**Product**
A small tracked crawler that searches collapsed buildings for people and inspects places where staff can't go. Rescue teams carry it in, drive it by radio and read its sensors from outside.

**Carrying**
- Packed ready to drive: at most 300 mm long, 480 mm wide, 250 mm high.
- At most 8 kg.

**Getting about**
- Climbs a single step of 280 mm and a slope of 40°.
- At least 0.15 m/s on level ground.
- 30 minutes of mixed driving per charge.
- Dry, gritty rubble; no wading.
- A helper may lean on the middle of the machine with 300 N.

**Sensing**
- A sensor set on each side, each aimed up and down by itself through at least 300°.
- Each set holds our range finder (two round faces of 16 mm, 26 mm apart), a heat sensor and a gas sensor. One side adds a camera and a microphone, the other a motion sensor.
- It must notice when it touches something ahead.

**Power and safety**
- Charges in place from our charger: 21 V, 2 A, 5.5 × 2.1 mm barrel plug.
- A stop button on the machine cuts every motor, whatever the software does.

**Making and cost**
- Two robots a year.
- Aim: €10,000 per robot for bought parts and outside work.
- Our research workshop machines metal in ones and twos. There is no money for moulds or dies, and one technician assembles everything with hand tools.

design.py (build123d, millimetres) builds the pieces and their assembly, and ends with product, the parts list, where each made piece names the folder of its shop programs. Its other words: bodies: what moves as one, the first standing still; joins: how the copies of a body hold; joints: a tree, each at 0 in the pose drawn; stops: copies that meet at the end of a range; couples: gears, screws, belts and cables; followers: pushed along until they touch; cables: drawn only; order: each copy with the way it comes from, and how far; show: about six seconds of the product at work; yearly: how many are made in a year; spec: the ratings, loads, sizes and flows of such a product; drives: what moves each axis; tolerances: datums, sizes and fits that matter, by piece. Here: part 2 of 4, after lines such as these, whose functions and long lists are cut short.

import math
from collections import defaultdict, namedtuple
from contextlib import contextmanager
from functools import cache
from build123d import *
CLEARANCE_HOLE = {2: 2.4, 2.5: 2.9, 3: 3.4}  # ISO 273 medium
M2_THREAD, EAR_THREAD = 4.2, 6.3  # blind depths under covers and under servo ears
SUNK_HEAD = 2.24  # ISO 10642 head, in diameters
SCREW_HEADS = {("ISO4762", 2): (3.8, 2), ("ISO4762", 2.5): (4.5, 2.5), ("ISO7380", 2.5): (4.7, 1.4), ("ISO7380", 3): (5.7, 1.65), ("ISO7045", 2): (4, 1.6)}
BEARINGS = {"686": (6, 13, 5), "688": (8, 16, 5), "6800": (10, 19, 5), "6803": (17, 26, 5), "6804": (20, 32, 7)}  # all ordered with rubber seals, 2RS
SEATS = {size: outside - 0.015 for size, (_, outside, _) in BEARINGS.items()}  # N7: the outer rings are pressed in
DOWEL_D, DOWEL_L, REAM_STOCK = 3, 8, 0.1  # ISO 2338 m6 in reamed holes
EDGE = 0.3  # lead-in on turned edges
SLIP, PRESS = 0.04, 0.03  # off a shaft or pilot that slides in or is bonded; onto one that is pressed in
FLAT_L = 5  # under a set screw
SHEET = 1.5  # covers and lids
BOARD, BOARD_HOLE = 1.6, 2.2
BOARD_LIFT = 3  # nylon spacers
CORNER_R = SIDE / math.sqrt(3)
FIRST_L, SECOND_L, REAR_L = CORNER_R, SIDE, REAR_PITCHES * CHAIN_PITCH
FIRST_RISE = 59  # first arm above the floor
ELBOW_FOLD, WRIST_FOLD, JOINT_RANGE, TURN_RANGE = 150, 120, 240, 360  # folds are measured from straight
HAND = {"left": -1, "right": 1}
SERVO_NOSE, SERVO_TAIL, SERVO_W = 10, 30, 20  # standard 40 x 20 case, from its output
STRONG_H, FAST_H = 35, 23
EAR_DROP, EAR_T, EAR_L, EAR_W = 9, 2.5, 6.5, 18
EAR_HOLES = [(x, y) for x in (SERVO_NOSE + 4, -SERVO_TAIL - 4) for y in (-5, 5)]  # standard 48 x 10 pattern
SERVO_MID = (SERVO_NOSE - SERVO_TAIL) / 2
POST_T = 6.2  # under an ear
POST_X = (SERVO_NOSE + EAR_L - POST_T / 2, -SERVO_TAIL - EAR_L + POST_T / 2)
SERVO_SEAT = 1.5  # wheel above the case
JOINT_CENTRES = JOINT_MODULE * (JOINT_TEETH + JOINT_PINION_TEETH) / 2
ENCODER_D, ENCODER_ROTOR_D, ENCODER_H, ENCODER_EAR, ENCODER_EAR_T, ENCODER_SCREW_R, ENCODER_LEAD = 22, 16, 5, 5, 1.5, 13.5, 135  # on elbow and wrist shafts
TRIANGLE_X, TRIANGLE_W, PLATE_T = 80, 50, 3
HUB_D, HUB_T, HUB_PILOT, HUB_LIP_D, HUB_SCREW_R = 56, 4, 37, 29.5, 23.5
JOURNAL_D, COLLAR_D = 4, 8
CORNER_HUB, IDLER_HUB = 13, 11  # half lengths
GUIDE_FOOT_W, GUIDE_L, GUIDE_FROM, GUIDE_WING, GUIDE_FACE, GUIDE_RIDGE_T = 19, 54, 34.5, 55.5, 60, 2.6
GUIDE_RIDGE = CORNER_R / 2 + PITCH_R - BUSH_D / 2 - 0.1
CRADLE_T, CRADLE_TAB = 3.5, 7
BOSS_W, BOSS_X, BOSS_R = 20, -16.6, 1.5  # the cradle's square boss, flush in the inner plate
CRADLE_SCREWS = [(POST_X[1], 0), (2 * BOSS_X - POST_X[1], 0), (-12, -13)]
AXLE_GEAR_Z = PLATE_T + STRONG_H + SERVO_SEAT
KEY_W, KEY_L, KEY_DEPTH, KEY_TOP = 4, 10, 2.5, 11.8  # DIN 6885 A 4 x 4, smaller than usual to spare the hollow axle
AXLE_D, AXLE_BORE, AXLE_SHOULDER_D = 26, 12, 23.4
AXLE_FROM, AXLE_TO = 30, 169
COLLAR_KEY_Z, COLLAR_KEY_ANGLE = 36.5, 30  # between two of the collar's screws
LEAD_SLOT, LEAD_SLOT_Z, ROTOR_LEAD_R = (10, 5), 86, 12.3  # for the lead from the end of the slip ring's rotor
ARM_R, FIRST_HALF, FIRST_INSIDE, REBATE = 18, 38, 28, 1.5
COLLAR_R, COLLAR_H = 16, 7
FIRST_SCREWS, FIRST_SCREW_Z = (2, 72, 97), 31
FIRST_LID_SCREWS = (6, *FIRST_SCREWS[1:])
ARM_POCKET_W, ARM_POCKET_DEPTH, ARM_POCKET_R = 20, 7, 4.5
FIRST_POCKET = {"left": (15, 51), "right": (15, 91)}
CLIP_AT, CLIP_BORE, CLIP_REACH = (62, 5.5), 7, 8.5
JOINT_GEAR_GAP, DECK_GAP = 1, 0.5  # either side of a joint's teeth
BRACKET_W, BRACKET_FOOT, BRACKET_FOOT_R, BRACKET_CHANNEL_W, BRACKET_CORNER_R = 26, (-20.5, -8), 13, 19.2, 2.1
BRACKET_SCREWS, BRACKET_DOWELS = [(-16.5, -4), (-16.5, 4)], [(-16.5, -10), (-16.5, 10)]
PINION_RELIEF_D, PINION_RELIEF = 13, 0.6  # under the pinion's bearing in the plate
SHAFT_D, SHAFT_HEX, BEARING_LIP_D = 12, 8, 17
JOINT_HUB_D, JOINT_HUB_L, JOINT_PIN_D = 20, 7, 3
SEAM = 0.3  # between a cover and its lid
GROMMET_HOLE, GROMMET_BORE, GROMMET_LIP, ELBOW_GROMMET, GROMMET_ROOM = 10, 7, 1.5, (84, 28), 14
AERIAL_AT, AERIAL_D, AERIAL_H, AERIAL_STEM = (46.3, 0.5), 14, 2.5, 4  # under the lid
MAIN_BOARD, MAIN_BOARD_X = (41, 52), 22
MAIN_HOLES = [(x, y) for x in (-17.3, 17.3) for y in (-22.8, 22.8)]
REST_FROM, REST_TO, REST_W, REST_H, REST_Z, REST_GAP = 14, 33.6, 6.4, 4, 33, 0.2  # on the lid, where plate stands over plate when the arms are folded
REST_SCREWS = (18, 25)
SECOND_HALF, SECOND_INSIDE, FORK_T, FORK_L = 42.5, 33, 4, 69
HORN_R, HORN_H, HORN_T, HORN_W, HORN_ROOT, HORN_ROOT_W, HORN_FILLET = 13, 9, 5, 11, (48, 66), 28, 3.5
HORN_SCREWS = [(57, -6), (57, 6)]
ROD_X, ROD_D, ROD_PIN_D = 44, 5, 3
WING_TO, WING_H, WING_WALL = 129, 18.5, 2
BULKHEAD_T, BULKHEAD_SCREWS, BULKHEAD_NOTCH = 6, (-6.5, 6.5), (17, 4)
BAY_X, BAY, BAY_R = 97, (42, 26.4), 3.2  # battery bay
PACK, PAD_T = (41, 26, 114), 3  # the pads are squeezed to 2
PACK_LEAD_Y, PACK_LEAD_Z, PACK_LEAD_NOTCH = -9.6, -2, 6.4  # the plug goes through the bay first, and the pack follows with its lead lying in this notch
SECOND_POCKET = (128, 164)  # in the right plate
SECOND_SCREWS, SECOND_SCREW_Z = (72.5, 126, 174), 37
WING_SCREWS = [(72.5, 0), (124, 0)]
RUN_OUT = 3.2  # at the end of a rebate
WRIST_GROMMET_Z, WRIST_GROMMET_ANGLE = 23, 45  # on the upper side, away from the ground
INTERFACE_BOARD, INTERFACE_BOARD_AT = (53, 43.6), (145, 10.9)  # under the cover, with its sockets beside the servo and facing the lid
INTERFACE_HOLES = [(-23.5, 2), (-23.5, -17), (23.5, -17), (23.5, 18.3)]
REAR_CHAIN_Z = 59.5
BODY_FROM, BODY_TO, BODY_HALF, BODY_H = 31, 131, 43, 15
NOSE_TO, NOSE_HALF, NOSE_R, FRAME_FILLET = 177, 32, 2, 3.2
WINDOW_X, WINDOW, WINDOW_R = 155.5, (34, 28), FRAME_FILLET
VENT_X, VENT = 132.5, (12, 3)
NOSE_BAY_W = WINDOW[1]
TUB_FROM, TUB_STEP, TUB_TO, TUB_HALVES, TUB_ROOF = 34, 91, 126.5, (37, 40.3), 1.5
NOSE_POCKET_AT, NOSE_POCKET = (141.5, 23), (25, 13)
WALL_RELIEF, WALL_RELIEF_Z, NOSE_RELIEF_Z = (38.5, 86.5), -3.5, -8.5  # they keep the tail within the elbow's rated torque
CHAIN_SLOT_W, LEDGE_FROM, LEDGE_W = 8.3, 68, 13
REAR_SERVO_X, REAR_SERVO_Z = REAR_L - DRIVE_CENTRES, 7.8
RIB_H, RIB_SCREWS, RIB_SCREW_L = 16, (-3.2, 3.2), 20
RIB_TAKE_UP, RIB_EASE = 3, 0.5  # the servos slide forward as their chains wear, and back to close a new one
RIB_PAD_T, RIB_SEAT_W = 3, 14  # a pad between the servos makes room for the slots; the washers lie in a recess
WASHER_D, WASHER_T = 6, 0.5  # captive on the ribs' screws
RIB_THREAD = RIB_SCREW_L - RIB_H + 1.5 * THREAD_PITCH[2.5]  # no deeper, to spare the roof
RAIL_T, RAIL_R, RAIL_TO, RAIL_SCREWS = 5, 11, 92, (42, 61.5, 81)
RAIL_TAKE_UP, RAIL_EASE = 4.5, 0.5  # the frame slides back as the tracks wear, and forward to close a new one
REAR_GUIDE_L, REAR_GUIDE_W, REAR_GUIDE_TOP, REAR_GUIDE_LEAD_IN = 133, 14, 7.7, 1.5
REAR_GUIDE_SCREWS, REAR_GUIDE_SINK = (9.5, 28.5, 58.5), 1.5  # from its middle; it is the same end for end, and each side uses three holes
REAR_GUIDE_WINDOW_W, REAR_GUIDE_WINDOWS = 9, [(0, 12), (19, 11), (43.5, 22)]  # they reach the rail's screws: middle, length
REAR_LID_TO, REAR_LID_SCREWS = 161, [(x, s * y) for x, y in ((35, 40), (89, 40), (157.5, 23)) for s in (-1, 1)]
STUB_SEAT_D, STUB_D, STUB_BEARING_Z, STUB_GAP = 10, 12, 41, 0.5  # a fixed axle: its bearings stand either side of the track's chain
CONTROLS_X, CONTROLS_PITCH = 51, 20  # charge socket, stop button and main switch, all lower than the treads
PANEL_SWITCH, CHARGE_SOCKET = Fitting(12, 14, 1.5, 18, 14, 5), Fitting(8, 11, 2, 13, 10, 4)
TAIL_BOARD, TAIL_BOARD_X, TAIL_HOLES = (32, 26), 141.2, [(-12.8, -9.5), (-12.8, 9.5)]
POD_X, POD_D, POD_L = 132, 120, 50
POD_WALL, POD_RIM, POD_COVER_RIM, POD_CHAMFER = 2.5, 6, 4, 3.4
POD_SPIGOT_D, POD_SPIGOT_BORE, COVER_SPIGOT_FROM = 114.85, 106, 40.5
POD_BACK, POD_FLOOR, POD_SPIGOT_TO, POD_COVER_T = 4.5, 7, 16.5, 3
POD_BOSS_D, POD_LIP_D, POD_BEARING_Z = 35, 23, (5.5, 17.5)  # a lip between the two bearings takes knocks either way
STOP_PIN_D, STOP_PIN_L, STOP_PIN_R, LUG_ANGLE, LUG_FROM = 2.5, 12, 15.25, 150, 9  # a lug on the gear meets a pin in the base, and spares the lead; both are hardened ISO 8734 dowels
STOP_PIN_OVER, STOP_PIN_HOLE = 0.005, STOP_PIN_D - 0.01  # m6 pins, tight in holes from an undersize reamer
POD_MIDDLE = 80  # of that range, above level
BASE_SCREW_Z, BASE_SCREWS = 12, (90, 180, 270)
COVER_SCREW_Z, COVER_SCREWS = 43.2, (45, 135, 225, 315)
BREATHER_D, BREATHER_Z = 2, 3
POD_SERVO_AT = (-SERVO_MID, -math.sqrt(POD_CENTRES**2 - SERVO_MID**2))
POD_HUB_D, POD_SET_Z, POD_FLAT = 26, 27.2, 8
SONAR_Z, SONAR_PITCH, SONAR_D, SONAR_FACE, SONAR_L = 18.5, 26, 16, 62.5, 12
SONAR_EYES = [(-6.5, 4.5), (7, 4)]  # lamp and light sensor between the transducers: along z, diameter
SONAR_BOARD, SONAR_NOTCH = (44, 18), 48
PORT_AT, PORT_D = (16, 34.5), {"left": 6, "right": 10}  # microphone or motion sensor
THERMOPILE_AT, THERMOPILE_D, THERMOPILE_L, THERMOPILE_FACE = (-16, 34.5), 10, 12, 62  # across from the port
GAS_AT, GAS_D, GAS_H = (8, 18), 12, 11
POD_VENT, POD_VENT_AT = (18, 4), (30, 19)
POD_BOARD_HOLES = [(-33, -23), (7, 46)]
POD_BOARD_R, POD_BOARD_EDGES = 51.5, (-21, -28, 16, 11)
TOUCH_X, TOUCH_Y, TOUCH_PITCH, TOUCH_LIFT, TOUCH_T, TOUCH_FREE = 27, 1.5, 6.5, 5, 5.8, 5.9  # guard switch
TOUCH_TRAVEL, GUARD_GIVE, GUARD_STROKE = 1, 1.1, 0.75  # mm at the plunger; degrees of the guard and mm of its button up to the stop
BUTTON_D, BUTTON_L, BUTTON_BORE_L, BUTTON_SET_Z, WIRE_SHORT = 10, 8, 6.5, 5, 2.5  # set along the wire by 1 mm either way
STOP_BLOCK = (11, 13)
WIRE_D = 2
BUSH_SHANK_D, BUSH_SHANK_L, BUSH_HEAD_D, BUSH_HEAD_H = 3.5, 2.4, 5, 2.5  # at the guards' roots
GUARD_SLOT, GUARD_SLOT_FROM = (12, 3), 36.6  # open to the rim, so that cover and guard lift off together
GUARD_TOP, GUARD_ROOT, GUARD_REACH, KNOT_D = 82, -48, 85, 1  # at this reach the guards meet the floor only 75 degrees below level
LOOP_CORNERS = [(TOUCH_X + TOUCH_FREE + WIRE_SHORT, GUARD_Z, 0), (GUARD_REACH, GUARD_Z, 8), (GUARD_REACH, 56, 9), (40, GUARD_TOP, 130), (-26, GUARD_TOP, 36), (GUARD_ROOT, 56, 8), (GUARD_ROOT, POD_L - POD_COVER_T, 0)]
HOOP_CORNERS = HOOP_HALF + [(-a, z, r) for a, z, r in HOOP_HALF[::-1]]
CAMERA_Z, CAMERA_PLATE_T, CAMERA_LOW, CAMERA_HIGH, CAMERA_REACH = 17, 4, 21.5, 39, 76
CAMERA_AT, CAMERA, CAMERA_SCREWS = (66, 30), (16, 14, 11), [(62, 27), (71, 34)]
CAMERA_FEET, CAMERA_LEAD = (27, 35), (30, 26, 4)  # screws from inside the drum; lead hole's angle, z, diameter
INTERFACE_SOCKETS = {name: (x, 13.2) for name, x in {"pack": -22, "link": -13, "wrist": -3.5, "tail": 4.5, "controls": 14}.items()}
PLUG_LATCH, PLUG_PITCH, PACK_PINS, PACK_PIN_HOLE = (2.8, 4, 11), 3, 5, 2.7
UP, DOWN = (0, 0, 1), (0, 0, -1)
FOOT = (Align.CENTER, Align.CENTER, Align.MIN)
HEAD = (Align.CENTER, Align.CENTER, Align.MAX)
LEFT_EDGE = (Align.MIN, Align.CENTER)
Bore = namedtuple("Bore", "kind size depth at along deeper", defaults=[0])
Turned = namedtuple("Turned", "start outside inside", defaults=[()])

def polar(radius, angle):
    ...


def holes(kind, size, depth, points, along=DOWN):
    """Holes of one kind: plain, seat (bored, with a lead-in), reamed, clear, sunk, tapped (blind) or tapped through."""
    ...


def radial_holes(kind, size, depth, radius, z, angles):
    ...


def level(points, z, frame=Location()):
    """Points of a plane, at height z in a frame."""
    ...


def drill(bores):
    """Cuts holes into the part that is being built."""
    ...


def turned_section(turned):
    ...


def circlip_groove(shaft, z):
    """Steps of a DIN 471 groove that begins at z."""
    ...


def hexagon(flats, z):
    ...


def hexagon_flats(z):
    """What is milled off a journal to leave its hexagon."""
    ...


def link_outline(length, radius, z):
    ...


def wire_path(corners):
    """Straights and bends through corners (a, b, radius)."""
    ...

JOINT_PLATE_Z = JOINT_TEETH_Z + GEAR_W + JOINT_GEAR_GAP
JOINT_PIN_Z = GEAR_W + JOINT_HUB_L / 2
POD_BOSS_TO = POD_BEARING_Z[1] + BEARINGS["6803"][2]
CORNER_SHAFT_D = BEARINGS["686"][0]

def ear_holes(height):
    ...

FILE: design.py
def saddle(floor, height):
    """A floor under a servo and a post under each pair of ears, added to the part that is being built."""
    with Locations((SERVO_MID, 0, 0)):
        Box(SERVO_NOSE + SERVO_TAIL + 2 * EAR_L, EAR_W, floor, align=HEAD)
    with Locations(*[(x, 0, 0) for x in POST_X]):
        Box(POST_T, EAR_W, height - EAR_DROP, align=FOOT)


CRADLE_HOLES = [bore for x, y in CRADLE_SCREWS for bore in holes(*(("tapped", 2.5, 4) if x in POST_X else ("tapped through", 2.5, CRADLE_T)), [(x, y, -CRADLE_T)], UP)]


@cache
def make_servo_cradle():
    with BuildPart() as part:
        with BuildSketch() as floor:
            with Locations((SERVO_MID, 0)):
                Rectangle(SERVO_NOSE + SERVO_TAIL + 2 * EAR_L, BOSS_W + 3)
            with Locations(CRADLE_SCREWS[2]):
                RectangleRounded(3 * CRADLE_TAB, CRADLE_TAB, 2)
            fillet(floor.vertices().group_by(Axis.Y)[2].sort_by(Axis.X)[1:3], 1.6)
        extrude(amount=-CRADLE_T)
        saddle(CRADLE_T, FAST_H)
        with BuildSketch(Plane.XY.offset(-CRADLE_T)):
            with Locations((BOSS_X, 0)):
                RectangleRounded(BOSS_W, BOSS_W, BOSS_R)
        extrude(amount=-PLATE_T)
        drill(CRADLE_HOLES + ear_holes(FAST_H))
    return part.part


# ================================================================ axle and first arm
COLLAR_SCREW_Z, COLLAR_SCREWS = FIRST_HALF + COLLAR_H / 2, range(0, 360, 60)
AXLE_SEAT_D, AXLE_TIP_D = BEARINGS["6804"][0], BEARINGS["6803"][0]
AXLE = Turned(AXLE_FROM, [(AXLE_SEAT_D - SLIP, FIRST_HALF + COLLAR_H), (AXLE_D, TRIANGLE_X - HUB_T - 1), (AXLE_SHOULDER_D, TRIANGLE_X - HUB_T), *circlip_groove(AXLE_SEAT_D, TRIANGLE_X + TRIANGLE_W + HUB_T),
                          (AXLE_SEAT_D, POD_X + POD_BEARING_Z[0]), *circlip_groove(AXLE_TIP_D, POD_X + POD_BOSS_TO), (AXLE_TIP_D, AXLE_TO)], [(AXLE_BORE, AXLE_TO)])
AXLE_HOLES = radial_holes("tapped through", 2.5, 4.5, AXLE_SEAT_D / 2, COLLAR_SCREW_Z, [a - COLLAR_KEY_ANGLE for a in COLLAR_SCREWS])
KEY_Z, KEY_FLOOR = TRIANGLE_X + AXLE_GEAR_Z, AXLE_SEAT_D / 2 - KEY_DEPTH


@cache
def make_axle():
    with BuildPart() as part:
        revolve(turned_section(AXLE))
        for z, slot, floor in ((COLLAR_KEY_Z, (KEY_L, KEY_W), KEY_FLOOR), (KEY_Z, (KEY_L, KEY_W), KEY_FLOOR), (LEAD_SLOT_Z, LEAD_SLOT, 0)):
            with BuildSketch(Plane.YZ.offset(floor)):
                with Locations((0, z)):
                    SlotOverall(*slot, rotation=90)
            extrude(amount=AXLE_D / 2, mode=Mode.SUBTRACT)
        with Locations((POD_FLAT, 0, POD_X + POD_SET_Z)):  # flat for the pod gear's set screw
            Box(2, AXLE_TIP_D, FLAT_L, align=(Align.MIN, Align.CENTER, Align.CENTER), mode=Mode.SUBTRACT)
        drill(AXLE_HOLES)
    return part.part


COVER_R = ARM_R - SHEET


def edge_holes(xs, z, way):
    return holes("tapped", 2, M2_THREAD, [(x, way * COVER_R, z) for x in xs], (0, -way, 0))


def bracket_plate_holes(length, half, inside):
    return holes("sunk", 3, half - inside, [(length - JOINT_CENTRES + x, y, half) for x, y in BRACKET_SCREWS])


def pinion_seat(length, inside):
    """A blind 688 seat, bored with the shaft's."""
    at, width = [(length - JOINT_CENTRES, 0, inside)], BEARINGS["688"][2]
    return holes("seat", SEATS["688"], width, at, UP) + holes("plain", PINION_RELIEF_D, width + PINION_RELIEF, at, UP)


def inner_face_holes(side, length, inside):
    """Dowels for a joint's bracket on the left, threads for its encoder on the right."""
    if side == "left":
        return holes("reamed", DOWEL_D, DOWEL_L / 2 + 1, [(length - JOINT_CENTRES + x, y, inside) for x, y in BRACKET_DOWELS], UP)
    return holes("tapped", 2, M2_THREAD, [(length, way * ENCODER_SCREW_R, inside) for way in (-1, 1)], UP)


def joint_bearing_seat(length, half, inside):
    """A 6800 seat against a lip at the outer face."""
    return holes("seat", SEATS["6800"], half - REBATE - inside, [(length, 0, inside)], UP) + holes("plain", BEARING_LIP_D, half - inside, [(length, 0, inside)], UP)


FIRST_BORES = {side: joint_bearing_seat(FIRST_L, FIRST_HALF, FIRST_INSIDE) + pinion_seat(FIRST_L, FIRST_INSIDE) * (side == "left") for side in HAND}
FIRST_INNER_HOLES = {side: inner_face_holes(side, FIRST_L, FIRST_INSIDE) for side in HAND}
COLLAR_KEYWAY = [tuple(Vector(x, way * KEY_W / 2).rotate(Axis.Z, COLLAR_KEY_ANGLE))[:2] for x, way in ((KEY_FLOOR, -1), (KEY_TOP, -1), (KEY_TOP, 1), (KEY_FLOOR, 1))]
COLLAR_BORE = holes("seat", AXLE_SEAT_D, FIRST_HALF + COLLAR_H - FIRST_INSIDE, [(0, 0, FIRST_HALF + COLLAR_H)])
FIRST_COLLAR_HOLES = radial_holes("clear", 2.5, COLLAR_R - AXLE_SEAT_D / 2 + 0.5, COLLAR_R, COLLAR_SCREW_Z, COLLAR_SCREWS)
FIRST_EDGE_HOLES = {side: edge_holes(FIRST_SCREWS, FIRST_SCREW_Z, way) + edge_holes(FIRST_LID_SCREWS, FIRST_SCREW_Z, -way) for side, way in HAND.items()}
FIRST_FACE_HOLES = {"left": bracket_plate_holes(FIRST_L, FIRST_HALF, FIRST_INSIDE), "right": holes("sunk", 2, FIRST_HALF - FIRST_INSIDE - ARM_POCKET_DEPTH, [(*CLIP_AT, FIRST_HALF)])}


@cache
def make_first_plate(side):
    start, end = FIRST_POCKET[side]
    with BuildPart() as part:
        extrude(link_outline(FIRST_L, ARM_R, FIRST_HALF), amount=-REBATE)
        extrude(link_outline(FIRST_L, COVER_R, FIRST_INSIDE), amount=FIRST_HALF - FIRST_INSIDE)
        with Locations((0, 0, FIRST_INSIDE)):
            Cylinder(COLLAR_R, FIRST_HALF + COLLAR_H - FIRST_INSIDE, align=FOOT)
        with BuildSketch(Plane.XY.offset(FIRST_INSIDE)):
            with Locations(((start + end) / 2, 0)):
                RectangleRounded(end - start, ARM_POCKET_W, ARM_POCKET_R)
            if side == "right":  # open toward the lid's grommet
                with Locations((ELBOW_GROMMET[0], 0)):
                    Rectangle(GROMMET_ROOM, ARM_R, align=(Align.CENTER, Align.MAX))
        extrude(amount=ARM_POCKET_DEPTH, mode=Mode.SUBTRACT)
        with BuildSketch(Plane.XY.offset(FIRST_INSIDE)):
            Polygon(*COLLAR_KEYWAY, align=None)
        extrude(amount=FIRST_HALF + COLLAR_H - FIRST_INSIDE, mode=Mode.SUBTRACT)
        drill(FIRST_BORES[side] + FIRST_INNER_HOLES[side] + COLLAR_BORE + FIRST_COLLAR_HOLES + FIRST_EDGE_HOLES[side] + FIRST_FACE_HOLES[side])
    return part.part


def skin_holes(xs, z, way):
    """Countersinks in a cover (way 1) or a lid (way -1)."""
    return holes("sunk", 2, SHEET, [(x, way * ARM_R, s * z) for x in xs for s in (-1, 1)], (0, -way, 0))


def wrapped_cover(start, length, half):
    """Lies on the top of an arm from start, and wraps under its round ends."""
    with BuildPart() as part:
        with BuildSketch():
            add(link_outline(length, ARM_R, 0))
            add(link_outline(length, COVER_R, 0), mode=Mode.SUBTRACT)
            Rectangle(length, ARM_R, align=(Align.MIN, Align.MAX), mode=Mode.SUBTRACT)
            if start:
                with Locations((start, 0)):
                    Rectangle(length, 2 * ARM_R, align=(Align.MAX, Align.CENTER), mode=Mode.SUBTRACT)
        extrude(amount=half, both=True)
    return part.part


def flat_lid(start, end, half, bores):
    with BuildPart() as part:
        with Locations((start, -ARM_R, 0)):
            Box(end - start, SHEET, 2 * half, align=(Align.MIN, Align.MIN, Align.CENTER))
        drill(bores)
    return part.part


FIRST_COVER_HALF, SECOND_COVER_HALF = FIRST_HALF - REBATE - 0.1, SECOND_HALF - REBATE - 0.1
FIRST_COVER_HOLES = skin_holes(FIRST_SCREWS, FIRST_SCREW_Z, 1)
FIRST_LID_HOLES = skin_holes(FIRST_LID_SCREWS, FIRST_SCREW_Z, -1)
MAIN_BOARD_PLACE = Location(Plane((MAIN_BOARD_X, BOARD_LIFT - COVER_R, 0), x_dir=(1, 0, 0), z_dir=(0, 1, 0)))
FIRST_LID_BOARD_HOLES = holes("sunk", 2, SHEET, level(MAIN_HOLES, -BOARD_LIFT - SHEET, MAIN_BOARD_PLACE), (0, 1, 0))
FIRST_LID_PORT = holes("plain", GROMMET_HOLE, SHEET, [(ELBOW_GROMMET[0], -ARM_R, ELBOW_GROMMET[1])], (0, 1, 0))
AERIAL_PORT = holes("plain", AERIAL_STEM + 0.2, SHEET, [(AERIAL_AT[0], -ARM_R, AERIAL_AT[1])], (0, 1, 0))
FIRST_LID_REST_HOLES = holes("sunk", 2, SHEET, [(x, -COVER_R, way * REST_Z) for x in REST_SCREWS for way in (-1, 1)], (0, -1, 0))  # from inside


@cache
def make_first_cover():
    with BuildPart() as part:
        add(wrapped_cover(0, FIRST_L, FIRST_COVER_HALF))
        drill(FIRST_COVER_HOLES)
    return part.part


@cache
def make_first_lid():
    with BuildPart() as part:
        add(flat_lid(SEAM, FIRST_L - SEAM, FIRST_COVER_HALF, FIRST_LID_HOLES + FIRST_LID_BOARD_HOLES + FIRST_LID_PORT + AERIAL_PORT + FIRST_LID_REST_HOLES))
        with Locations(FIRST_LID_PORT[0].at):  # open to the edge, so that the link goes in with its plugs on
            Box(GROMMET_HOLE, SHEET, FIRST_COVER_HALF, align=(Align.CENTER, Align.MIN, Align.MIN), mode=Mode.SUBTRACT)
    return part.part


REST_HOLES = holes("tapped through", 2, REST_H, [(x, 0, 0) for x in REST_SCREWS], (0, -1, 0))


@cache
def make_arm_rest():  # the folded second arm's lid lies on its slope
    fold = math.radians(180 - ELBOW_FOLD)
    lid = ARM_R + (ARM_R + REST_GAP) / math.cos(fold)
    toe, top = (FIRST_L - REST_TO) * math.tan(fold) - lid, FIRST_L - (REST_H + lid) / math.tan(fold)
    with BuildPart() as part:
        with BuildSketch():
            Polygon((REST_FROM, -REST_H), (top, -REST_H), (REST_TO, -toe), (REST_TO, 0), (REST_FROM, 0), align=None)
        extrude(amount=REST_W / 2, both=True)
        drill(REST_HOLES)
    return part.part


# A joint's bracket is drawn round its servo, whose output points at the left plate
BRACKET_EARS, BRACKET_ROOF = STRONG_H - EAR_DROP + EAR_T, STRONG_H + EDGE
BRACKET_DECK, BRACKET_FACE = (STRONG_H + SERVO_SEAT + z for z in (BEARINGS["6800"][2], JOINT_PLATE_Z))
BRACKET_RELIEF = STRONG_H - EDGE
BRACKET_HOLES = holes("tapped", 3, 8, level(BRACKET_SCREWS, BRACKET_FACE))
BRACKET_DOWEL_HOLES = holes("reamed", DOWEL_D, DOWEL_L / 2 + 1, level(BRACKET_DOWELS, BRACKET_FACE))
BRACKET_BORES = holes("seat", SEATS["6800"], BEARINGS["6800"][2], [(0, 0, BRACKET_DECK)]) + holes("plain", BEARING_LIP_D, BRACKET_DECK - BRACKET_ROOF, [(0, 0, BRACKET_DECK)])
BRACKET_EAR_HOLES = holes("tapped through", 2.5, BRACKET_RELIEF - BRACKET_EARS, level(EAR_HOLES, BRACKET_EARS), UP)


@cache
def make_joint_bracket():
    length, (heel, toe) = SERVO_NOSE + SERVO_TAIL + 2 * EAR_L, BRACKET_FOOT
    with BuildPart() as part:
        with Locations((SERVO_MID, 0, BRACKET_EARS)):
            Box(length, BRACKET_W, BRACKET_DECK - BRACKET_EARS, align=FOOT)
            Box(length - 2 * POST_T, BRACKET_W, BRACKET_ROOF - BRACKET_EARS, align=FOOT, mode=Mode.SUBTRACT)
        with BuildSketch(Plane.XY.offset(BRACKET_DECK)):
            with Locations((heel, 0)):
                Rectangle(toe - heel, BRACKET_W, align=LEFT_EDGE)
            Circle(BRACKET_FOOT_R, mode=Mode.SUBTRACT)
        extrude(amount=BRACKET_FACE - BRACKET_DECK)
        with BuildSketch(Plane.XY.offset(BRACKET_RELIEF)):  # channels for the servo's leads and for the gear's hub
            with Locations((heel - length / 2, 0), (JOINT_CENTRES - JOINT_HUB_D / 2 - DECK_GAP + length / 2, 0)):
                RectangleRounded(length, BRACKET_CHANNEL_W, BRACKET_CORNER_R)
        extrude(amount=BRACKET_DECK - BRACKET_RELIEF, mode=Mode.SUBTRACT)
        drill(BRACKET_BORES + BRACKET_HOLES + BRACKET_DOWEL_HOLES + BRACKET_EAR_HOLES)
    return part.part


def joint_gear_z(inside):
    return JOINT_GEAR_GAP - inside


def both_ends(steps):
    """A shaft that is the same both ways from z = 0."""
    ends = [end for _, end in steps]
    return Turned(-ends[-1], [(d, -end) for (d, _), end in zip(steps[:0:-1], ends[-2::-1])] + steps)


def joint_bearing_z(half):
    return half - REBATE - BEARINGS["6800"][2]


SHAFT_JOURNAL_D = BEARINGS["6800"][0]
ELBOW_SHAFT = both_ends([(SHAFT_D - SLIP, joint_bearing_z(FIRST_HALF)), (SHAFT_JOURNAL_D, SECOND_HALF + HORN_H)])
ELBOW_SHAFT_HOLES = radial_holes("plain", JOINT_PIN_D, SHAFT_D, SHAFT_D / 2, joint_gear_z(FIRST_INSIDE) + JOINT_PIN_Z, [0])
WRIST_SHAFT = both_ends([(SHAFT_D - SLIP, joint_bearing_z(SECOND_HALF)), (SHAFT_JOURNAL_D, BODY_HALF + RAIL_T), (SHAFT_HEX - 0.5, REAR_CHAIN_Z - IDLER_HUB),
                         *circlip_groove(CORNER_SHAFT_D, REAR_CHAIN_Z + IDLER_HUB), (CORNER_SHAFT_D, REAR_CHAIN_Z + IDLER_HUB + 2.5)])
WRIST_SHAFT_HOLES = radial_holes("plain", JOINT_PIN_D, SHAFT_D, SHAFT_D / 2, joint_gear_z(SECOND_INSIDE) + JOINT_PIN_Z, [0])


def joint_shaft(turned, flats_from, flats_l, bores):
    with BuildPart() as part:
        revolve(turned_section(turned))
        for way in (-1, 1):
            extrude(hexagon_flats(way * flats_from), amount=way * flats_l, mode=Mode.SUBTRACT)
        drill(bores)
    return part.part


@cache
def make_elbow_shaft():
    return joint_shaft(ELBOW_SHAFT, SECOND_HALF, HORN_H, ELBOW_SHAFT_HOLES)


@cache
def make_wrist_shaft():
    return joint_shaft(WRIST_SHAFT, BODY_HALF, RAIL_T, WRIST_SHAFT_HOLES)


# ================================================================ second arm
FORK_INSIDE = SECOND_HALF - FORK_T
BULKHEAD_X = FORK_L + BULKHEAD_T / 2
INTERFACE_PLACE = Location(Plane((INTERFACE_BOARD_AT[0], COVER_R - BOARD_LIFT, INTERFACE_BOARD_AT[1]), x_dir=(1, 0, 0), z_dir=(0, -1, 0)))
SECOND_EDGE_HOLES = edge_holes(SECOND_SCREWS, SECOND_SCREW_Z, 1) + edge_holes(SECOND_SCREWS, SECOND_SCREW_Z, -1)
SECOND_BULKHEAD_HOLES = holes("sunk", 2.5, SECOND_HALF - SECOND_INSIDE, [(BULKHEAD_X, y, SECOND_HALF) for y in BULKHEAD_SCREWS])
SECOND_FACE_HOLES = (SECOND_BULKHEAD_HOLES + holes("tapped through", 3, FORK_T, level(HORN_SCREWS, SECOND_HALF))
                     + holes("tapped through", 2.5, SECOND_HALF - SECOND_INSIDE, level(WING_SCREWS, SECOND_HALF)) + holes("plain", ROD_PIN_D, FORK_T, [(ROD_X, 0, SECOND_HALF)]))
SECOND_BORES = {side: joint_bearing_seat(SECOND_L, SECOND_HALF, SECOND_INSIDE) + pinion_seat(SECOND_L, SECOND_INSIDE) * (side == "left") for side in HAND}
FORK_PILOT = holes("plain", SHAFT_JOURNAL_D + 0.2, FORK_T, [(0, 0, SECOND_HALF)])
SECOND_SIDE_HOLES = {side: inner_face_holes(side, SECOND_L, SECOND_INSIDE) + bracket_plate_holes(SECOND_L, SECOND_HALF, SECOND_INSIDE) * (side == "left") for side in HAND}


def battery_bay(z):
    """Rounded so that the pack's own edges clear it."""
    with BuildSketch(Plane.XY.offset(z)) as bay:
        with Locations((BAY_X, 0)):
            RectangleRounded(*BAY, BAY_R)
    return bay.sketch


@cache
def make_second_plate(side):
    with BuildPart() as part:
        extrude(link_outline(SECOND_L, COVER_R, SECOND_INSIDE), amount=SECOND_HALF - SECOND_INSIDE)
        extrude(link_outline(SECOND_L, ARM_R, FORK_INSIDE), amount=FORK_T)
        with Locations((FORK_L, 0, FORK_INSIDE)):
            Box(SECOND_L, 2 * ARM_R, FORK_T * 2, align=(Align.MAX, Align.CENTER, Align.MAX), mode=Mode.SUBTRACT)
        with BuildSketch(Plane.XY.offset(FORK_INSIDE)):  # rebate for cover and lid
            with Locations((FORK_L, 0)):
                Rectangle(SECOND_L, 3 * ARM_R, align=(Align.MIN, Align.CENTER))
            with Locations(*[(FORK_L, way * (COVER_R + RUN_OUT)) for way in (-1, 1)]):
                Circle(RUN_OUT)
            add(link_outline(SECOND_L, COVER_R, 0), mode=Mode.SUBTRACT)
        extrude(amount=FORK_T - REBATE, mode=Mode.SUBTRACT)
        extrude(battery_bay(SECOND_INSIDE), amount=SECOND_HALF, mode=Mode.SUBTRACT)
        if side == "right":
            with BuildSketch(Plane.XY.offset(SECOND_INSIDE)):
                with Locations((BAY_X + BAY[0] / 2 - BAY_R / 2, PACK_LEAD_Y)):
                    SlotCenterToCenter(BAY_R, PACK_LEAD_NOTCH)
            extrude(amount=SECOND_HALF, mode=Mode.SUBTRACT)
            with BuildSketch(Plane.XY.offset(SECOND_INSIDE)):
                with Locations((SECOND_POCKET[0], 0)):
                    RectangleRounded(SECOND_POCKET[1] - SECOND_POCKET[0], ARM_POCKET_W, ARM_POCKET_R, align=LEFT_EDGE)
            extrude(amount=ARM_POCKET_DEPTH, mode=Mode.SUBTRACT)
        drill(SECOND_BORES[side] + SECOND_EDGE_HOLES + SECOND_FACE_HOLES + SECOND_SIDE_HOLES[side] + FORK_PILOT)
    return part.part


HORN_PILOT = holes("plain", SHAFT_HEX, HORN_H, [(0, 0, HORN_H)])
HORN_HOLES = holes("sunk", 3, HORN_T, level(HORN_SCREWS, HORN_T))


@cache
def make_elbow_horn():
    start, end = HORN_ROOT
    with BuildPart() as part:
        with BuildSketch() as outline:
            Circle(HORN_R)
            Rectangle(start, HORN_W, align=(Align.MIN, Align.CENTER))
            with Locations(((start + end) / 2, 0)):
                RectangleRounded(end - start, HORN_ROOT_W, 1)
            fillet([v for v in outline.vertices() if abs(abs(v.Y) - HORN_W / 2) < 0.01], HORN_FILLET)
        extrude(amount=HORN_T)
        Cylinder(HORN_R, HORN_H, align=FOOT)
        extrude(hexagon(SHAFT_HEX, 0), amount=HORN_H, mode=Mode.SUBTRACT)
        drill(HORN_HOLES)
    return part.part


FORK_ROD = both_ends([(ROD_D, FORK_INSIDE), (ROD_PIN_D - 2 * SLIP, SECOND_HALF - 0.2)])


@cache
def make_fork_rod():
    with BuildPart() as part:
        revolve(turned_section(FORK_ROD))
    return part.part


BULKHEAD_HOLES = [bore for way in (-1, 1) for bore in holes("tapped", 2.5, 7.3, [(BULKHEAD_X, y, way * SECOND_INSIDE) for y in BULKHEAD_SCREWS], (0, 0, -way))]


@cache
def make_bulkhead():
    width, depth = BULKHEAD_NOTCH
    with BuildPart() as part:
        with BuildSketch(Plane.YZ.offset(FORK_L)):
            Rectangle(2 * COVER_R - 0.2, 2 * SECOND_INSIDE)
            with Locations((-COVER_R, SECOND_INSIDE)):  # the link lies in it, under the lid
                RectangleRounded(2 * depth, 2 * width, 3.2, mode=Mode.SUBTRACT)
        extrude(amount=BULKHEAD_T)
        drill(BULKHEAD_HOLES)
    return part.part


SECOND_COVER_FROM = FORK_L + 0.1
SECOND_COVER_HOLES = skin_holes(SECOND_SCREWS, SECOND_SCREW_Z, 1)
SECOND_COVER_PORT = [b._replace(at=b.at + Vector(SECOND_L, 0)) for b in radial_holes("plain", GROMMET_HOLE, SHEET + 1, ARM_R, WRIST_GROMMET_Z, [WRIST_GROMMET_ANGLE])]
SECOND_COVER_BOARD_HOLES = holes("sunk", 2, SHEET, level(INTERFACE_HOLES, -BOARD_LIFT - SHEET, INTERFACE_PLACE), (0, -1, 0))
SECOND_LID_HOLES = skin_holes(SECOND_SCREWS, SECOND_SCREW_Z, -1)


@cache
def make_second_cover():
    with BuildPart() as part:
        add(wrapped_cover(SECOND_COVER_FROM, SECOND_L, SECOND_COVER_HALF))
        drill(SECOND_COVER_HOLES + SECOND_COVER_BOARD_HOLES + SECOND_COVER_PORT)
    return part.part


@cache
def make_second_lid():
    return flat_lid(SECOND_COVER_FROM, SECOND_L - SEAM, SECOND_COVER_HALF, SECOND_LID_HOLES)


WING_HOLES = holes("sunk", 2.5, WING_H, level(WING_SCREWS, WING_H))

@cache
def make_battery_wing():
    with BuildPart() as part:
        with BuildSketch():
            with Locations(((FORK_L + WING_TO) / 2, 0)):
                RectangleRounded(WING_TO - FORK_L, 2 * ARM_R, 1)
        extrude(amount=WING_H)
        extrude(battery_bay(0), amount=WING_H - WING_WALL, mode=Mode.SUBTRACT)
        drill(WING_HOLES)
    return part.part


@cache
def make_battery_pad():
    with BuildPart() as part:
        with BuildSketch():
            RectangleRounded(BAY[0] - 2, BAY[1] - 2, BAY_R)
        extrude(amount=PAD_T)
    return part.part


# ================================================================ rear unit; the frame and its lid are drawn with z up
RAIL_PILOT = holes("plain", SHAFT_HEX, RAIL_T, [(0, 0, RAIL_T)])
RAIL_SLOTS = [(x + (RAIL_TAKE_UP - RAIL_EASE) / 2, 0) for x in RAIL_SCREWS]
RAIL_GUIDE_HOLES = holes("tapped through", 2.5, RAIL_T, [(REAR_L / 2 - x, 0, RAIL_T) for x in REAR_GUIDE_SCREWS])


@cache
def make_rear_rail():  # its slots set the chain's tension
    with BuildPart() as part:
        with BuildSketch():
            Circle(RAIL_R)
            with Locations((RAIL_TO / 2 - 1, 0)):
                RectangleRounded(RAIL_TO + 2, 2 * RAIL_R, 1)
            with Locations(*RAIL_SLOTS):
                SlotOverall(3 + RAIL_TAKE_UP + RAIL_EASE, CLEARANCE_HOLE[3], mode=Mode.SUBTRACT)
        extrude(amount=RAIL_T)
        extrude(hexagon(SHAFT_HEX, 0), amount=RAIL_T, mode=Mode.SUBTRACT)
        drill(RAIL_GUIDE_HOLES)
    return part.part


REAR_GUIDE_H = REAR_CHAIN_Z + GUIDE_RIDGE_T / 2 - BODY_HALF - RAIL_T
REAR_GUIDE_RIDGE = GUIDE_RIDGE - CORNER_R / 2
REAR_GUIDE_HOLES = [bore._replace(deeper=REAR_GUIDE_SINK) for bore in holes("sunk", 2.5, REAR_GUIDE_H, [(way * x, 0, REAR_GUIDE_H) for x in REAR_GUIDE_SCREWS for way in (-1, 1)])]


@cache
def make_rear_guide():  # its ridge runs between the plates of the ground run, and takes the top run when the robot lies on its back
    with BuildPart() as part:
        Box(REAR_GUIDE_L, REAR_GUIDE_W, REAR_GUIDE_H, align=FOOT)
        with BuildSketch(Plane.XY.offset(REAR_GUIDE_H)) as ridge:
            with Locations((0, REAR_GUIDE_TOP)):
                Rectangle(REAR_GUIDE_L, REAR_GUIDE_TOP + REAR_GUIDE_RIDGE, align=(Align.CENTER, Align.MAX))
            chamfer(ridge.vertices(), REAR_GUIDE_LEAD_IN)
        extrude(amount=-GUIDE_RIDGE_T)
        with BuildSketch():
            for x, length in REAR_GUIDE_WINDOWS:
                with Locations((x, 0), (-x, 0)):
                    SlotOverall(length, REAR_GUIDE_WINDOW_W)
        extrude(amount=REAR_GUIDE_H, mode=Mode.SUBTRACT)
        drill(REAR_GUIDE_HOLES)
    return part.part


FRAME_FLOOR, FRAME_ROOF, LEDGE = SHEET - BODY_H, BODY_H - TUB_ROOF, RIB_H / 2
FRAME_RAIL_HOLES = [bore for way in (-1, 1) for bore in holes("tapped through", 3, BODY_HALF - TUB_HALVES[0], [(x, way * BODY_HALF, 0) for x in RAIL_SCREWS], (0, -way, 0))]
FRAME_LID_HOLES = holes("tapped", 2, M2_THREAD, level(REAR_LID_SCREWS, FRAME_FLOOR), UP)
RIB_SLOT_X = -RIB_PAD_T / 2
RIB_SCREW_X = [REAR_SERVO_X + x + way * RIB_SLOT_X - (RIB_TAKE_UP - RIB_EASE) / 2 for x, way in zip(POST_X, (1, -1))]
FRAME_RIB_HOLES = holes("tapped", 2.5, RIB_THREAD, [(x, y, LEDGE) for x in RIB_SCREW_X for y in RIB_SCREWS], UP)
TAIL_PLACE = Pos(TAIL_BOARD_X, 0, LEDGE - BOARD)
FRAME_BOARD_HOLES = holes("tapped", 2, M2_THREAD, level(TAIL_HOLES, BOARD, TAIL_PLACE), UP)
FRAME_PORT = holes("plain", GROMMET_HOLE, TUB_FROM - BODY_FROM, [(BODY_FROM, WRIST_GROMMET_Z, 0)], (1, 0, 0))  # across from the grommet, so that the lead has slack
STUB_FROM = NOSE_BAY_W / 2
FRAME_SEAT_HOLES = [bore for way in (-1, 1) for bore in holes("reamed", STUB_SEAT_D, NOSE_HALF - STUB_FROM, [(REAR_L, way * NOSE_HALF, 0)], (0, -way, 0))]
CONTROLS = {"Charge socket": (CHARGE_SOCKET, -CONTROLS_PITCH), "Stop switch": (PANEL_SWITCH, 0), "Main switch": (PANEL_SWITCH, CONTROLS_PITCH)}
FRAME_CONTROL_HOLES = {name: holes("plain", kind.thread + 0.2, TUB_ROOF, [(CONTROLS_X, y, BODY_H)])[0] for name, (kind, y) in CONTROLS.items()}


@cache
def make_rear_frame():
    narrow, wide = TUB_HALVES
    with BuildPart() as part:
        with BuildSketch(Plane.XY.offset(FRAME_FLOOR)) as outline:
            with Locations((BODY_FROM, 0)):
                Rectangle(BODY_TO - BODY_FROM, 2 * BODY_HALF, align=LEFT_EDGE)
                RectangleRounded(NOSE_TO - BODY_FROM, 2 * NOSE_HALF, NOSE_R, align=LEFT_EDGE)
            fillet(outline.vertices().group_by(Axis.X)[1].sort_by(Axis.Y)[1:3], FRAME_FILLET)
        extrude(amount=BODY_H - FRAME_FLOOR)
        with BuildSketch(Plane.XY.offset(FRAME_ROOF)):  # beside the ledge, ways out for the drive chains, and pockets in the nose
            with Locations(*[(TUB_FROM, way * (narrow + LEDGE_W / 2) / 2) for way in (-1, 1)]):
                RectangleRounded(TUB_TO - TUB_FROM, narrow - LEDGE_W / 2, FRAME_FILLET, align=LEFT_EDGE)
            with Locations((TUB_FROM, 0)):
                RectangleRounded(LEDGE_FROM - TUB_FROM, 2 * narrow, FRAME_FILLET, align=LEFT_EDGE)
            with Locations(*[(TUB_STEP, way * (wide - CHAIN_SLOT_W / 2)) for way in (-1, 1)]):
                RectangleRounded(NOSE_TO - TUB_STEP, CHAIN_SLOT_W, FRAME_FILLET, align=LEFT_EDGE)
            with Locations((WINDOW_X - WINDOW[0] / 2, 0)):
                RectangleRounded(NOSE_TO, NOSE_BAY_W, FRAME_FILLET, align=LEFT_EDGE)
            with Locations(*[(NOSE_POCKET_AT[0], way * NOSE_POCKET_AT[1]) for way in (-1, 1)]):
                RectangleRounded(*NOSE_POCKET, FRAME_FILLET)
        extrude(amount=-2 * BODY_H, mode=Mode.SUBTRACT)
        with BuildSketch(Plane.XY.offset(LEDGE)):  # the servo ribs and the tail board are screwed to the ledge
            with Locations((TUB_FROM, 0)):
                Rectangle(NOSE_TO, NOSE_BAY_W, align=LEFT_EDGE)
        extrude(amount=-2 * BODY_H, mode=Mode.SUBTRACT)
        with BuildSketch(Plane.XY.offset(WALL_RELIEF_Z)):  # under the rails' threads
            with Locations((WALL_RELIEF[0], 0)):
                RectangleRounded(WALL_RELIEF[1] - WALL_RELIEF[0], 2 * wide, FRAME_FILLET, align=LEFT_EDGE)
        extrude(amount=-BODY_H, mode=Mode.SUBTRACT)
        with Locations((REAR_LID_TO, 0, NOSE_RELIEF_Z)):  # under the stub shafts
            Box(NOSE_TO, 2 * BODY_HALF, BODY_H, align=(Align.MIN, Align.CENTER, Align.MAX), mode=Mode.SUBTRACT)
        with BuildSketch(Plane.XY.offset(BODY_H)):
            with Locations((WINDOW_X, 0)):
                RectangleRounded(*WINDOW, WINDOW_R)
            with Locations(*[(VENT_X, way * (VENT[0] / 2 + 0.7)) for way in (-1, 1)]):
                SlotOverall(*VENT, rotation=90)
        extrude(amount=LEDGE - BODY_H, mode=Mode.SUBTRACT)
        drill(FRAME_SEAT_HOLES + FRAME_RAIL_HOLES + FRAME_LID_HOLES + FRAME_RIB_HOLES + FRAME_BOARD_HOLES + FRAME_PORT + [*FRAME_CONTROL_HOLES.values()])
    return part.part


REAR_LID_HOLES = holes("sunk", 2, SHEET, level(REAR_LID_SCREWS, -BODY_H), UP)


@cache
def make_rear_lid():  # its tongue shields the tail board from the ground, and the drive chains sag free beside it
    with BuildPart() as part:
        with BuildSketch(Plane.XY.offset(-BODY_H)):
            with Locations((BODY_FROM, 0)):
                Rectangle(REAR_SERVO_X - BODY_FROM, 2 * BODY_HALF, align=LEFT_EDGE)
                Rectangle(REAR_LID_TO - BODY_FROM, 2 * NOSE_HALF, align=LEFT_EDGE)
        extrude(amount=SHEET)
        drill(REAR_LID_HOLES)
    return part.part


RIB_HALF = REAR_SERVO_Z + FAST_H - EAR_DROP
POST_HOLES_AT = [(x - POST_X[0], y) for x, y in EAR_HOLES[:2]]
RIB_EAR_HOLES = [bore for way in (-1, 1) for bore in holes("tapped", 2.5, EAR_THREAD, level(POST_HOLES_AT, way * RIB_HALF), (0, 0, -way))]


@cache
def make_servo_rib():  # its slots set the drive chains to 1 mm of sag; the screws are then tightened to 0.55 N m on dry faces
    with BuildPart() as part:
        Box(POST_T, RIB_H, 2 * RIB_HALF)
        with Locations((-POST_T / 2, 0, 0)):
            Box(RIB_PAD_T, RIB_H, LEDGE_W, align=(Align.MAX, Align.CENTER, Align.CENTER))
        with BuildSketch(Plane.XZ.offset(RIB_H / 2)):
            with Locations((RIB_SLOT_X, 0)):
                Rectangle(POST_T + RIB_PAD_T, RIB_SEAT_W)
        extrude(amount=-WASHER_T, mode=Mode.SUBTRACT)
        with BuildSketch(Plane.XZ):
            with Locations(*[(RIB_SLOT_X, z) for z in RIB_SCREWS]):
                SlotOverall(2.5 + RIB_TAKE_UP + RIB_EASE, CLEARANCE_HOLE[2.5])
        extrude(amount=RIB_H / 2, both=True, mode=Mode.SUBTRACT)
        drill(RIB_EAR_HOLES)
    return part.part


STUB_SHAFT = Turned(STUB_FROM, [(STUB_SEAT_D + PRESS, NOSE_HALF), (STUB_D, STUB_BEARING_Z - 1), (COLLAR_D, STUB_BEARING_Z),
                                *circlip_groove(CORNER_SHAFT_D, REAR_CHAIN_Z + IDLER_HUB), (CORNER_SHAFT_D, REAR_CHAIN_Z + IDLER_HUB + 2.5)])


@cache
def make_stub_shaft():
    with BuildPart() as part:
        revolve(turned_section(STUB_SHAFT))
    return part.part


# ================================================================ pods
POD_BORE, DRUM_TO, COVER_INSIDE = POD_D - 2 * POD_WALL, POD_L - POD_COVER_RIM, POD_L - POD_COVER_T
POD_SERVO = Pos(*POD_SERVO_AT, POD_FLOOR)
POD_BASE = Turned(0, [(POD_D, POD_RIM), (POD_SPIGOT_D, POD_SPIGOT_TO), (POD_BOSS_D, POD_BOSS_TO)],
                  [(POD_SPIGOT_BORE, POD_BACK), (SEATS["6803"], POD_BEARING_Z[0] + BEARINGS["6803"][2]), (POD_LIP_D, POD_BEARING_Z[1]), (SEATS["6803"], POD_BOSS_TO)])
STOP_PIN_ANGLE = {side: LUG_ANGLE + COLLAR_KEY_ANGLE + 180 + way * (FIRST_RISE + POD_MIDDLE - 180) for side, way in HAND.items()}  # each side uses one of two holes
STOP_PIN_HOLES = holes("reamed", STOP_PIN_HOLE, STOP_PIN_L / 2 + 1, level([polar(STOP_PIN_R, a) for a in STOP_PIN_ANGLE.values()], POD_BOSS_TO))
BASE_POST_HOLES = holes("sunk", 2.5, POD_FLOOR - POD_BACK, level(EAR_HOLES, POD_BACK - POD_FLOOR, POD_SERVO), UP)
SPIGOT_WALL = (POD_SPIGOT_D - POD_SPIGOT_BORE) / 2 + 0.2
BASE_RIM_HOLES = radial_holes("tapped through", 2, SPIGOT_WALL, POD_SPIGOT_D / 2, BASE_SCREW_Z, BASE_SCREWS) + radial_holes("plain", BREATHER_D, (POD_D - POD_SPIGOT_BORE) / 2 + 0.2, POD_D / 2, BREATHER_Z, (-90, 90))


@cache
def make_pod_base():
    with BuildPart() as part:
        revolve(turned_section(POD_BASE))
        with BuildSketch(Plane.XY.offset(POD_FLOOR)):
            Circle(POD_SPIGOT_BORE / 2)
            Rectangle(POD_D, SONAR_NOTCH, align=(Align.MIN, Align.CENTER))
            Circle(POD_BOSS_D / 2, mode=Mode.SUBTRACT)
        extrude(amount=POD_BOSS_TO, mode=Mode.SUBTRACT)
        drill(BASE_POST_HOLES + BASE_RIM_HOLES + STOP_PIN_HOLES)
    return part.part


POD_DRUM = Turned(POD_RIM, [(POD_D, DRUM_TO)], [(POD_BORE, DRUM_TO)])
DRUM_SCREW_HOLES = radial_holes("sunk", 2, POD_WALL + 0.1, POD_D / 2, BASE_SCREW_Z, BASE_SCREWS) + radial_holes("sunk", 2, POD_WALL + 0.1, POD_D / 2, COVER_SCREW_Z, COVER_SCREWS)
DRUM_HOOP_HOLES = radial_holes("plain", BUSH_SHANK_D, POD_WALL + 0.1, POD_D / 2, COVER_SCREW_Z, (-90, 90))
DRUM_CAMERA_HOLES = radial_holes("clear", 2, POD_WALL + 0.1, POD_D / 2, CAMERA_Z + CAMERA_PLATE_T / 2, CAMERA_FEET)
DRUM_SIDE_HOLES = {"left": DRUM_CAMERA_HOLES + radial_holes("plain", CAMERA_LEAD[2], POD_WALL + 0.1, POD_D / 2, CAMERA_LEAD[1], CAMERA_LEAD[:1]), "right": []}


def drum_ports(side):
    """Sensor ports and the guard's slot, seen from the front."""
    with BuildSketch(Plane.YZ) as ports:
        with Locations((-SONAR_PITCH / 2, SONAR_Z), (SONAR_PITCH / 2, SONAR_Z)):
            Circle(SONAR_D / 2 + 0.1)
        for z, d in SONAR_EYES:
            with Locations((0, SONAR_Z + z)):
                Circle(d / 2 + 0.1)
        with Locations(PORT_AT):
            Circle(PORT_D[side] / 2 + 0.1)
        with Locations(THERMOPILE_AT):
            Circle(THERMOPILE_D / 2 + 0.1)
        with Locations((0, GUARD_SLOT_FROM + GUARD_SLOT[0] / 2)):
            SlotOverall(*GUARD_SLOT, rotation=90)
    return ports.sketch


@cache
def make_pod_drum(side):
    with BuildPart() as part:
        revolve(turned_section(POD_DRUM))
        extrude(drum_ports(side), amount=POD_D, mode=Mode.SUBTRACT)
        drill(DRUM_SCREW_HOLES + DRUM_HOOP_HOLES + DRUM_SIDE_HOLES[side])
    return part.part


POD_COVER = Turned(COVER_SPIGOT_FROM, [(POD_SPIGOT_D, DRUM_TO), (POD_D, POD_L, POD_CHAMFER)], [(POD_SPIGOT_BORE, COVER_INSIDE), (0, POD_L)])
COVER_RIM_HOLES = (radial_holes("tapped through", 2, SPIGOT_WALL, POD_SPIGOT_D / 2, COVER_SCREW_Z, COVER_SCREWS)
                   + radial_holes("plain", WIRE_D + 0.1, SPIGOT_WALL, POD_SPIGOT_D / 2, COVER_SCREW_Z, (-90, 90)))
COVER_BOARD_HOLES = holes("clear", 2, POD_COVER_T, level(POD_BOARD_HOLES, POD_L))
COVER_TOUCH_HOLES = holes("clear", 2, POD_COVER_T, [(TOUCH_X, TOUCH_Y + way * TOUCH_PITCH / 2, POD_L) for way in (-1, 1)])
COVER_LOOP_HOLE = holes("plain", BUSH_SHANK_D, POD_COVER_T, [(GUARD_ROOT, 0, POD_L)])
COVER_HOOP_SCREWS = holes("tapped through", 2, POD_L - COVER_SPIGOT_FROM, [(0, way * (POD_SPIGOT_D + POD_SPIGOT_BORE) / 4, POD_L) for way in (-1, 1)])  # they hold the hoop's ends
COVER_FACE_HOLES = COVER_BOARD_HOLES + COVER_TOUCH_HOLES + COVER_LOOP_HOLE


@cache
def make_pod_cover():
    with BuildPart() as part:
        revolve(turned_section(POD_COVER))
        with BuildSketch(Plane.XY.offset(COVER_INSIDE)):
            with Locations(GAS_AT):
                Circle(GAS_D / 2 + 0.3)
            with Locations(POD_VENT_AT):
                SlotOverall(*POD_VENT)
        extrude(amount=POD_COVER_T, mode=Mode.SUBTRACT)
        drill(COVER_RIM_HOLES + COVER_FACE_HOLES + COVER_HOOP_SCREWS)
    return part.part


POST_HOLES = holes("tapped through", 2.5, FAST_H - EAR_DROP, level(POST_HOLES_AT, FAST_H - EAR_DROP))


@cache
def make_servo_post():
    with BuildPart() as part:
        Box(POST_T, EAR_W, FAST_H - EAR_DROP, align=FOOT)
        drill(POST_HOLES)
    return part.part


STOP_BLOCK_HOLES = holes("plain", BOARD_HOLE, TOUCH_LIFT, [bore.at - Vector(0, 0, POD_COVER_T) for bore in COVER_TOUCH_HOLES])


@cache
def make_stop_block():  # carries the guard's switch, and takes a knock in its place
    with BuildPart() as part:
        with Locations((TOUCH_X + TOUCH_FREE - GUARD_STROKE, TOUCH_Y, COVER_INSIDE)):
            Box(*STOP_BLOCK, TOUCH_LIFT, align=(Align.MAX, Align.CENTER, Align.MAX))
        drill(STOP_BLOCK_HOLES)
    return part.part


GUARD_BUTTON = Turned(0, [(BUTTON_D, BUTTON_L)])
BUTTON_BORE = holes("plain", WIRE_D + 0.1, BUTTON_BORE_L, [(0, 0, BUTTON_L)])
BUTTON_SET_HOLE = radial_holes("tapped through", 3, BUTTON_D, BUTTON_D / 2, BUTTON_SET_Z, [0])


@cache
def make_guard_button():
    with BuildPart() as part:
        revolve(turned_section(GUARD_BUTTON))
        drill(BUTTON_BORE + BUTTON_SET_HOLE)
    return part.part


GUARD_BUSH = Turned(-BUSH_SHANK_L, [(BUSH_SHANK_D - SLIP, 0), (BUSH_HEAD_D, BUSH_HEAD_H)], [(WIRE_D + 0.1, BUSH_HEAD_H)])


@cache
def make_guard_bush():
    with BuildPart() as part:
        revolve(turned_section(GUARD_BUSH))
    return part.part


def guard(corners):
    path = Wire(wire_path(corners))
    with BuildPart() as part:
        with BuildSketch(Plane(path @ 0, z_dir=path % 0)):
            Circle(WIRE_D / 2)
        sweep(path=path)
    return part.part


@cache
def make_guard_loop():
    return guard(LOOP_CORNERS)


@cache
def make_guard_hoop():
    return guard(HOOP_CORNERS)


CAMERA_FOOT_HOLES = [Bore("tapped", 2, M2_THREAD, b.at + b.along * 0.1, -b.along) for b in DRUM_CAMERA_HOLES]
CAMERA_PLATE_HOLES = holes("clear", 2, CAMERA_PLATE_T, level(CAMERA_SCREWS, CAMERA_Z), UP)


@cache
def make_camera_bracket():
    with BuildPart() as part:
        with BuildSketch(Plane.XY.offset(CAMERA_Z)) as outline:
            with Locations((POD_D * 0.4, CAMERA_LOW)):
                Rectangle(CAMERA_REACH - POD_D * 0.4, CAMERA_HIGH - CAMERA_LOW, align=(Align.MIN, Align.MIN))
            fillet(outline.vertices().group_by(Axis.X)[-1], 2)
            Circle(POD_D / 2, mode=Mode.SUBTRACT)
        extrude(amount=CAMERA_PLATE_T)
        drill(CAMERA_FOOT_HOLES + CAMERA_PLATE_HOLES)
    return part.part


# ================================================================ bare boards
POD_BOARD_PLACE = Pos(0, 0, COVER_INSIDE - BOARD_LIFT) * Rot(180, 0, 0)
POD_BOARD_MOUNTS = [(x, -y) for x, y in POD_BOARD_HOLES]


def plain_board(size, mounts):
    with BuildPart() as part:
        with BuildSketch():
            RectangleRounded(*size, 1)
            with Locations(*mounts):
                Circle(BOARD_HOLE / 2, mode=Mode.SUBTRACT)
        extrude(amount=BOARD)
    return part.part


@cache
def make_main_board():
    return plain_board(MAIN_BOARD, MAIN_HOLES)


@cache
def make_interface_board():
    x, y = INTERFACE_SOCKETS["pack"]
    with BuildPart() as part:
        add(plain_board(INTERFACE_BOARD, INTERFACE_HOLES))
        drill(holes("plain", PACK_PIN_HOLE, BOARD, [(x, y + way * PACK_PINS / 2, BOARD) for way in (-1, 1)]))
    return part.part


@cache
def make_tail_board():
    return plain_board(TAIL_BOARD, TAIL_HOLES)


@cache
def make_pod_board():
    inner_x, end_y, end_x, inner_y = POD_BOARD_EDGES
    with BuildPart() as part:
        with BuildSketch() as outline:
            for x, y in ((inner_x, -end_y), (end_x, -inner_y)):
                with Locations((x, y)):
                    Rectangle(POD_D, POD_D, align=(Align.MAX, Align.MAX))
            Circle(POD_BOARD_R, mode=Mode.INTERSECT)
            fillet([v for v in outline.vertices() if abs(v.Y) > 1], 2)
            with Locations(*POD_BOARD_MOUNTS):
                Circle(BOARD_HOLE / 2, mode=Mode.SUBTRACT)
        extrude(amount=BOARD)
    return part.part


# ================================================================ bought parts
@cache
def make_screw(standard, size, length, tip=None):
    with BuildPart() as part:
        Cylinder(size / 2, length, align=HEAD)
        chamfer(part.edges().group_by(Axis.Z)[0], (size - tip) / 2 if tip else 0.1 * size)
        top = 0
        if standard == "ISO10642":
            Cone(size / 2, SUNK_HEAD * size / 2, (SUNK_HEAD - 1) * size / 2, align=HEAD)
        elif standard != "ISO4026":
            across, top = SCREW_HEADS[standard, size]
            Cylinder(across / 2, top, align=FOOT)
            chamfer(part.edges().group_by(Axis.Z)[-1], 0.1 * top if standard == "ISO4762" else 0.6 * top)
        extrude(hexagon(size * (0.5 if standard == "ISO4026" else 0.65), top), amount=-0.45 * size, mode=Mode.SUBTRACT)
    return part.part


@cache
def make_washer_screw(size, length):  # its origin is under the washer
    with BuildPart() as part:
        with Locations((0, 0, WASHER_T)):
            add(make_screw("ISO4762", size, length))
        Cylinder(WASHER_D / 2, WASHER_T, align=FOOT)
    return part.part


@cache
def make_nut(size, flats, height):
    with BuildPart() as part:
        extrude(hexagon(flats, 0), amount=height)
        Cylinder(size / 2, height, align=FOOT, mode=Mode.SUBTRACT)
    return part.part


@cache
def make_dowel(size, length):
    with BuildPart() as part:
        Cylinder(size / 2, length, align=FOOT)
        chamfer(part.edges().filter_by(GeomType.CIRCLE), 0.1 * size)
    return part.part
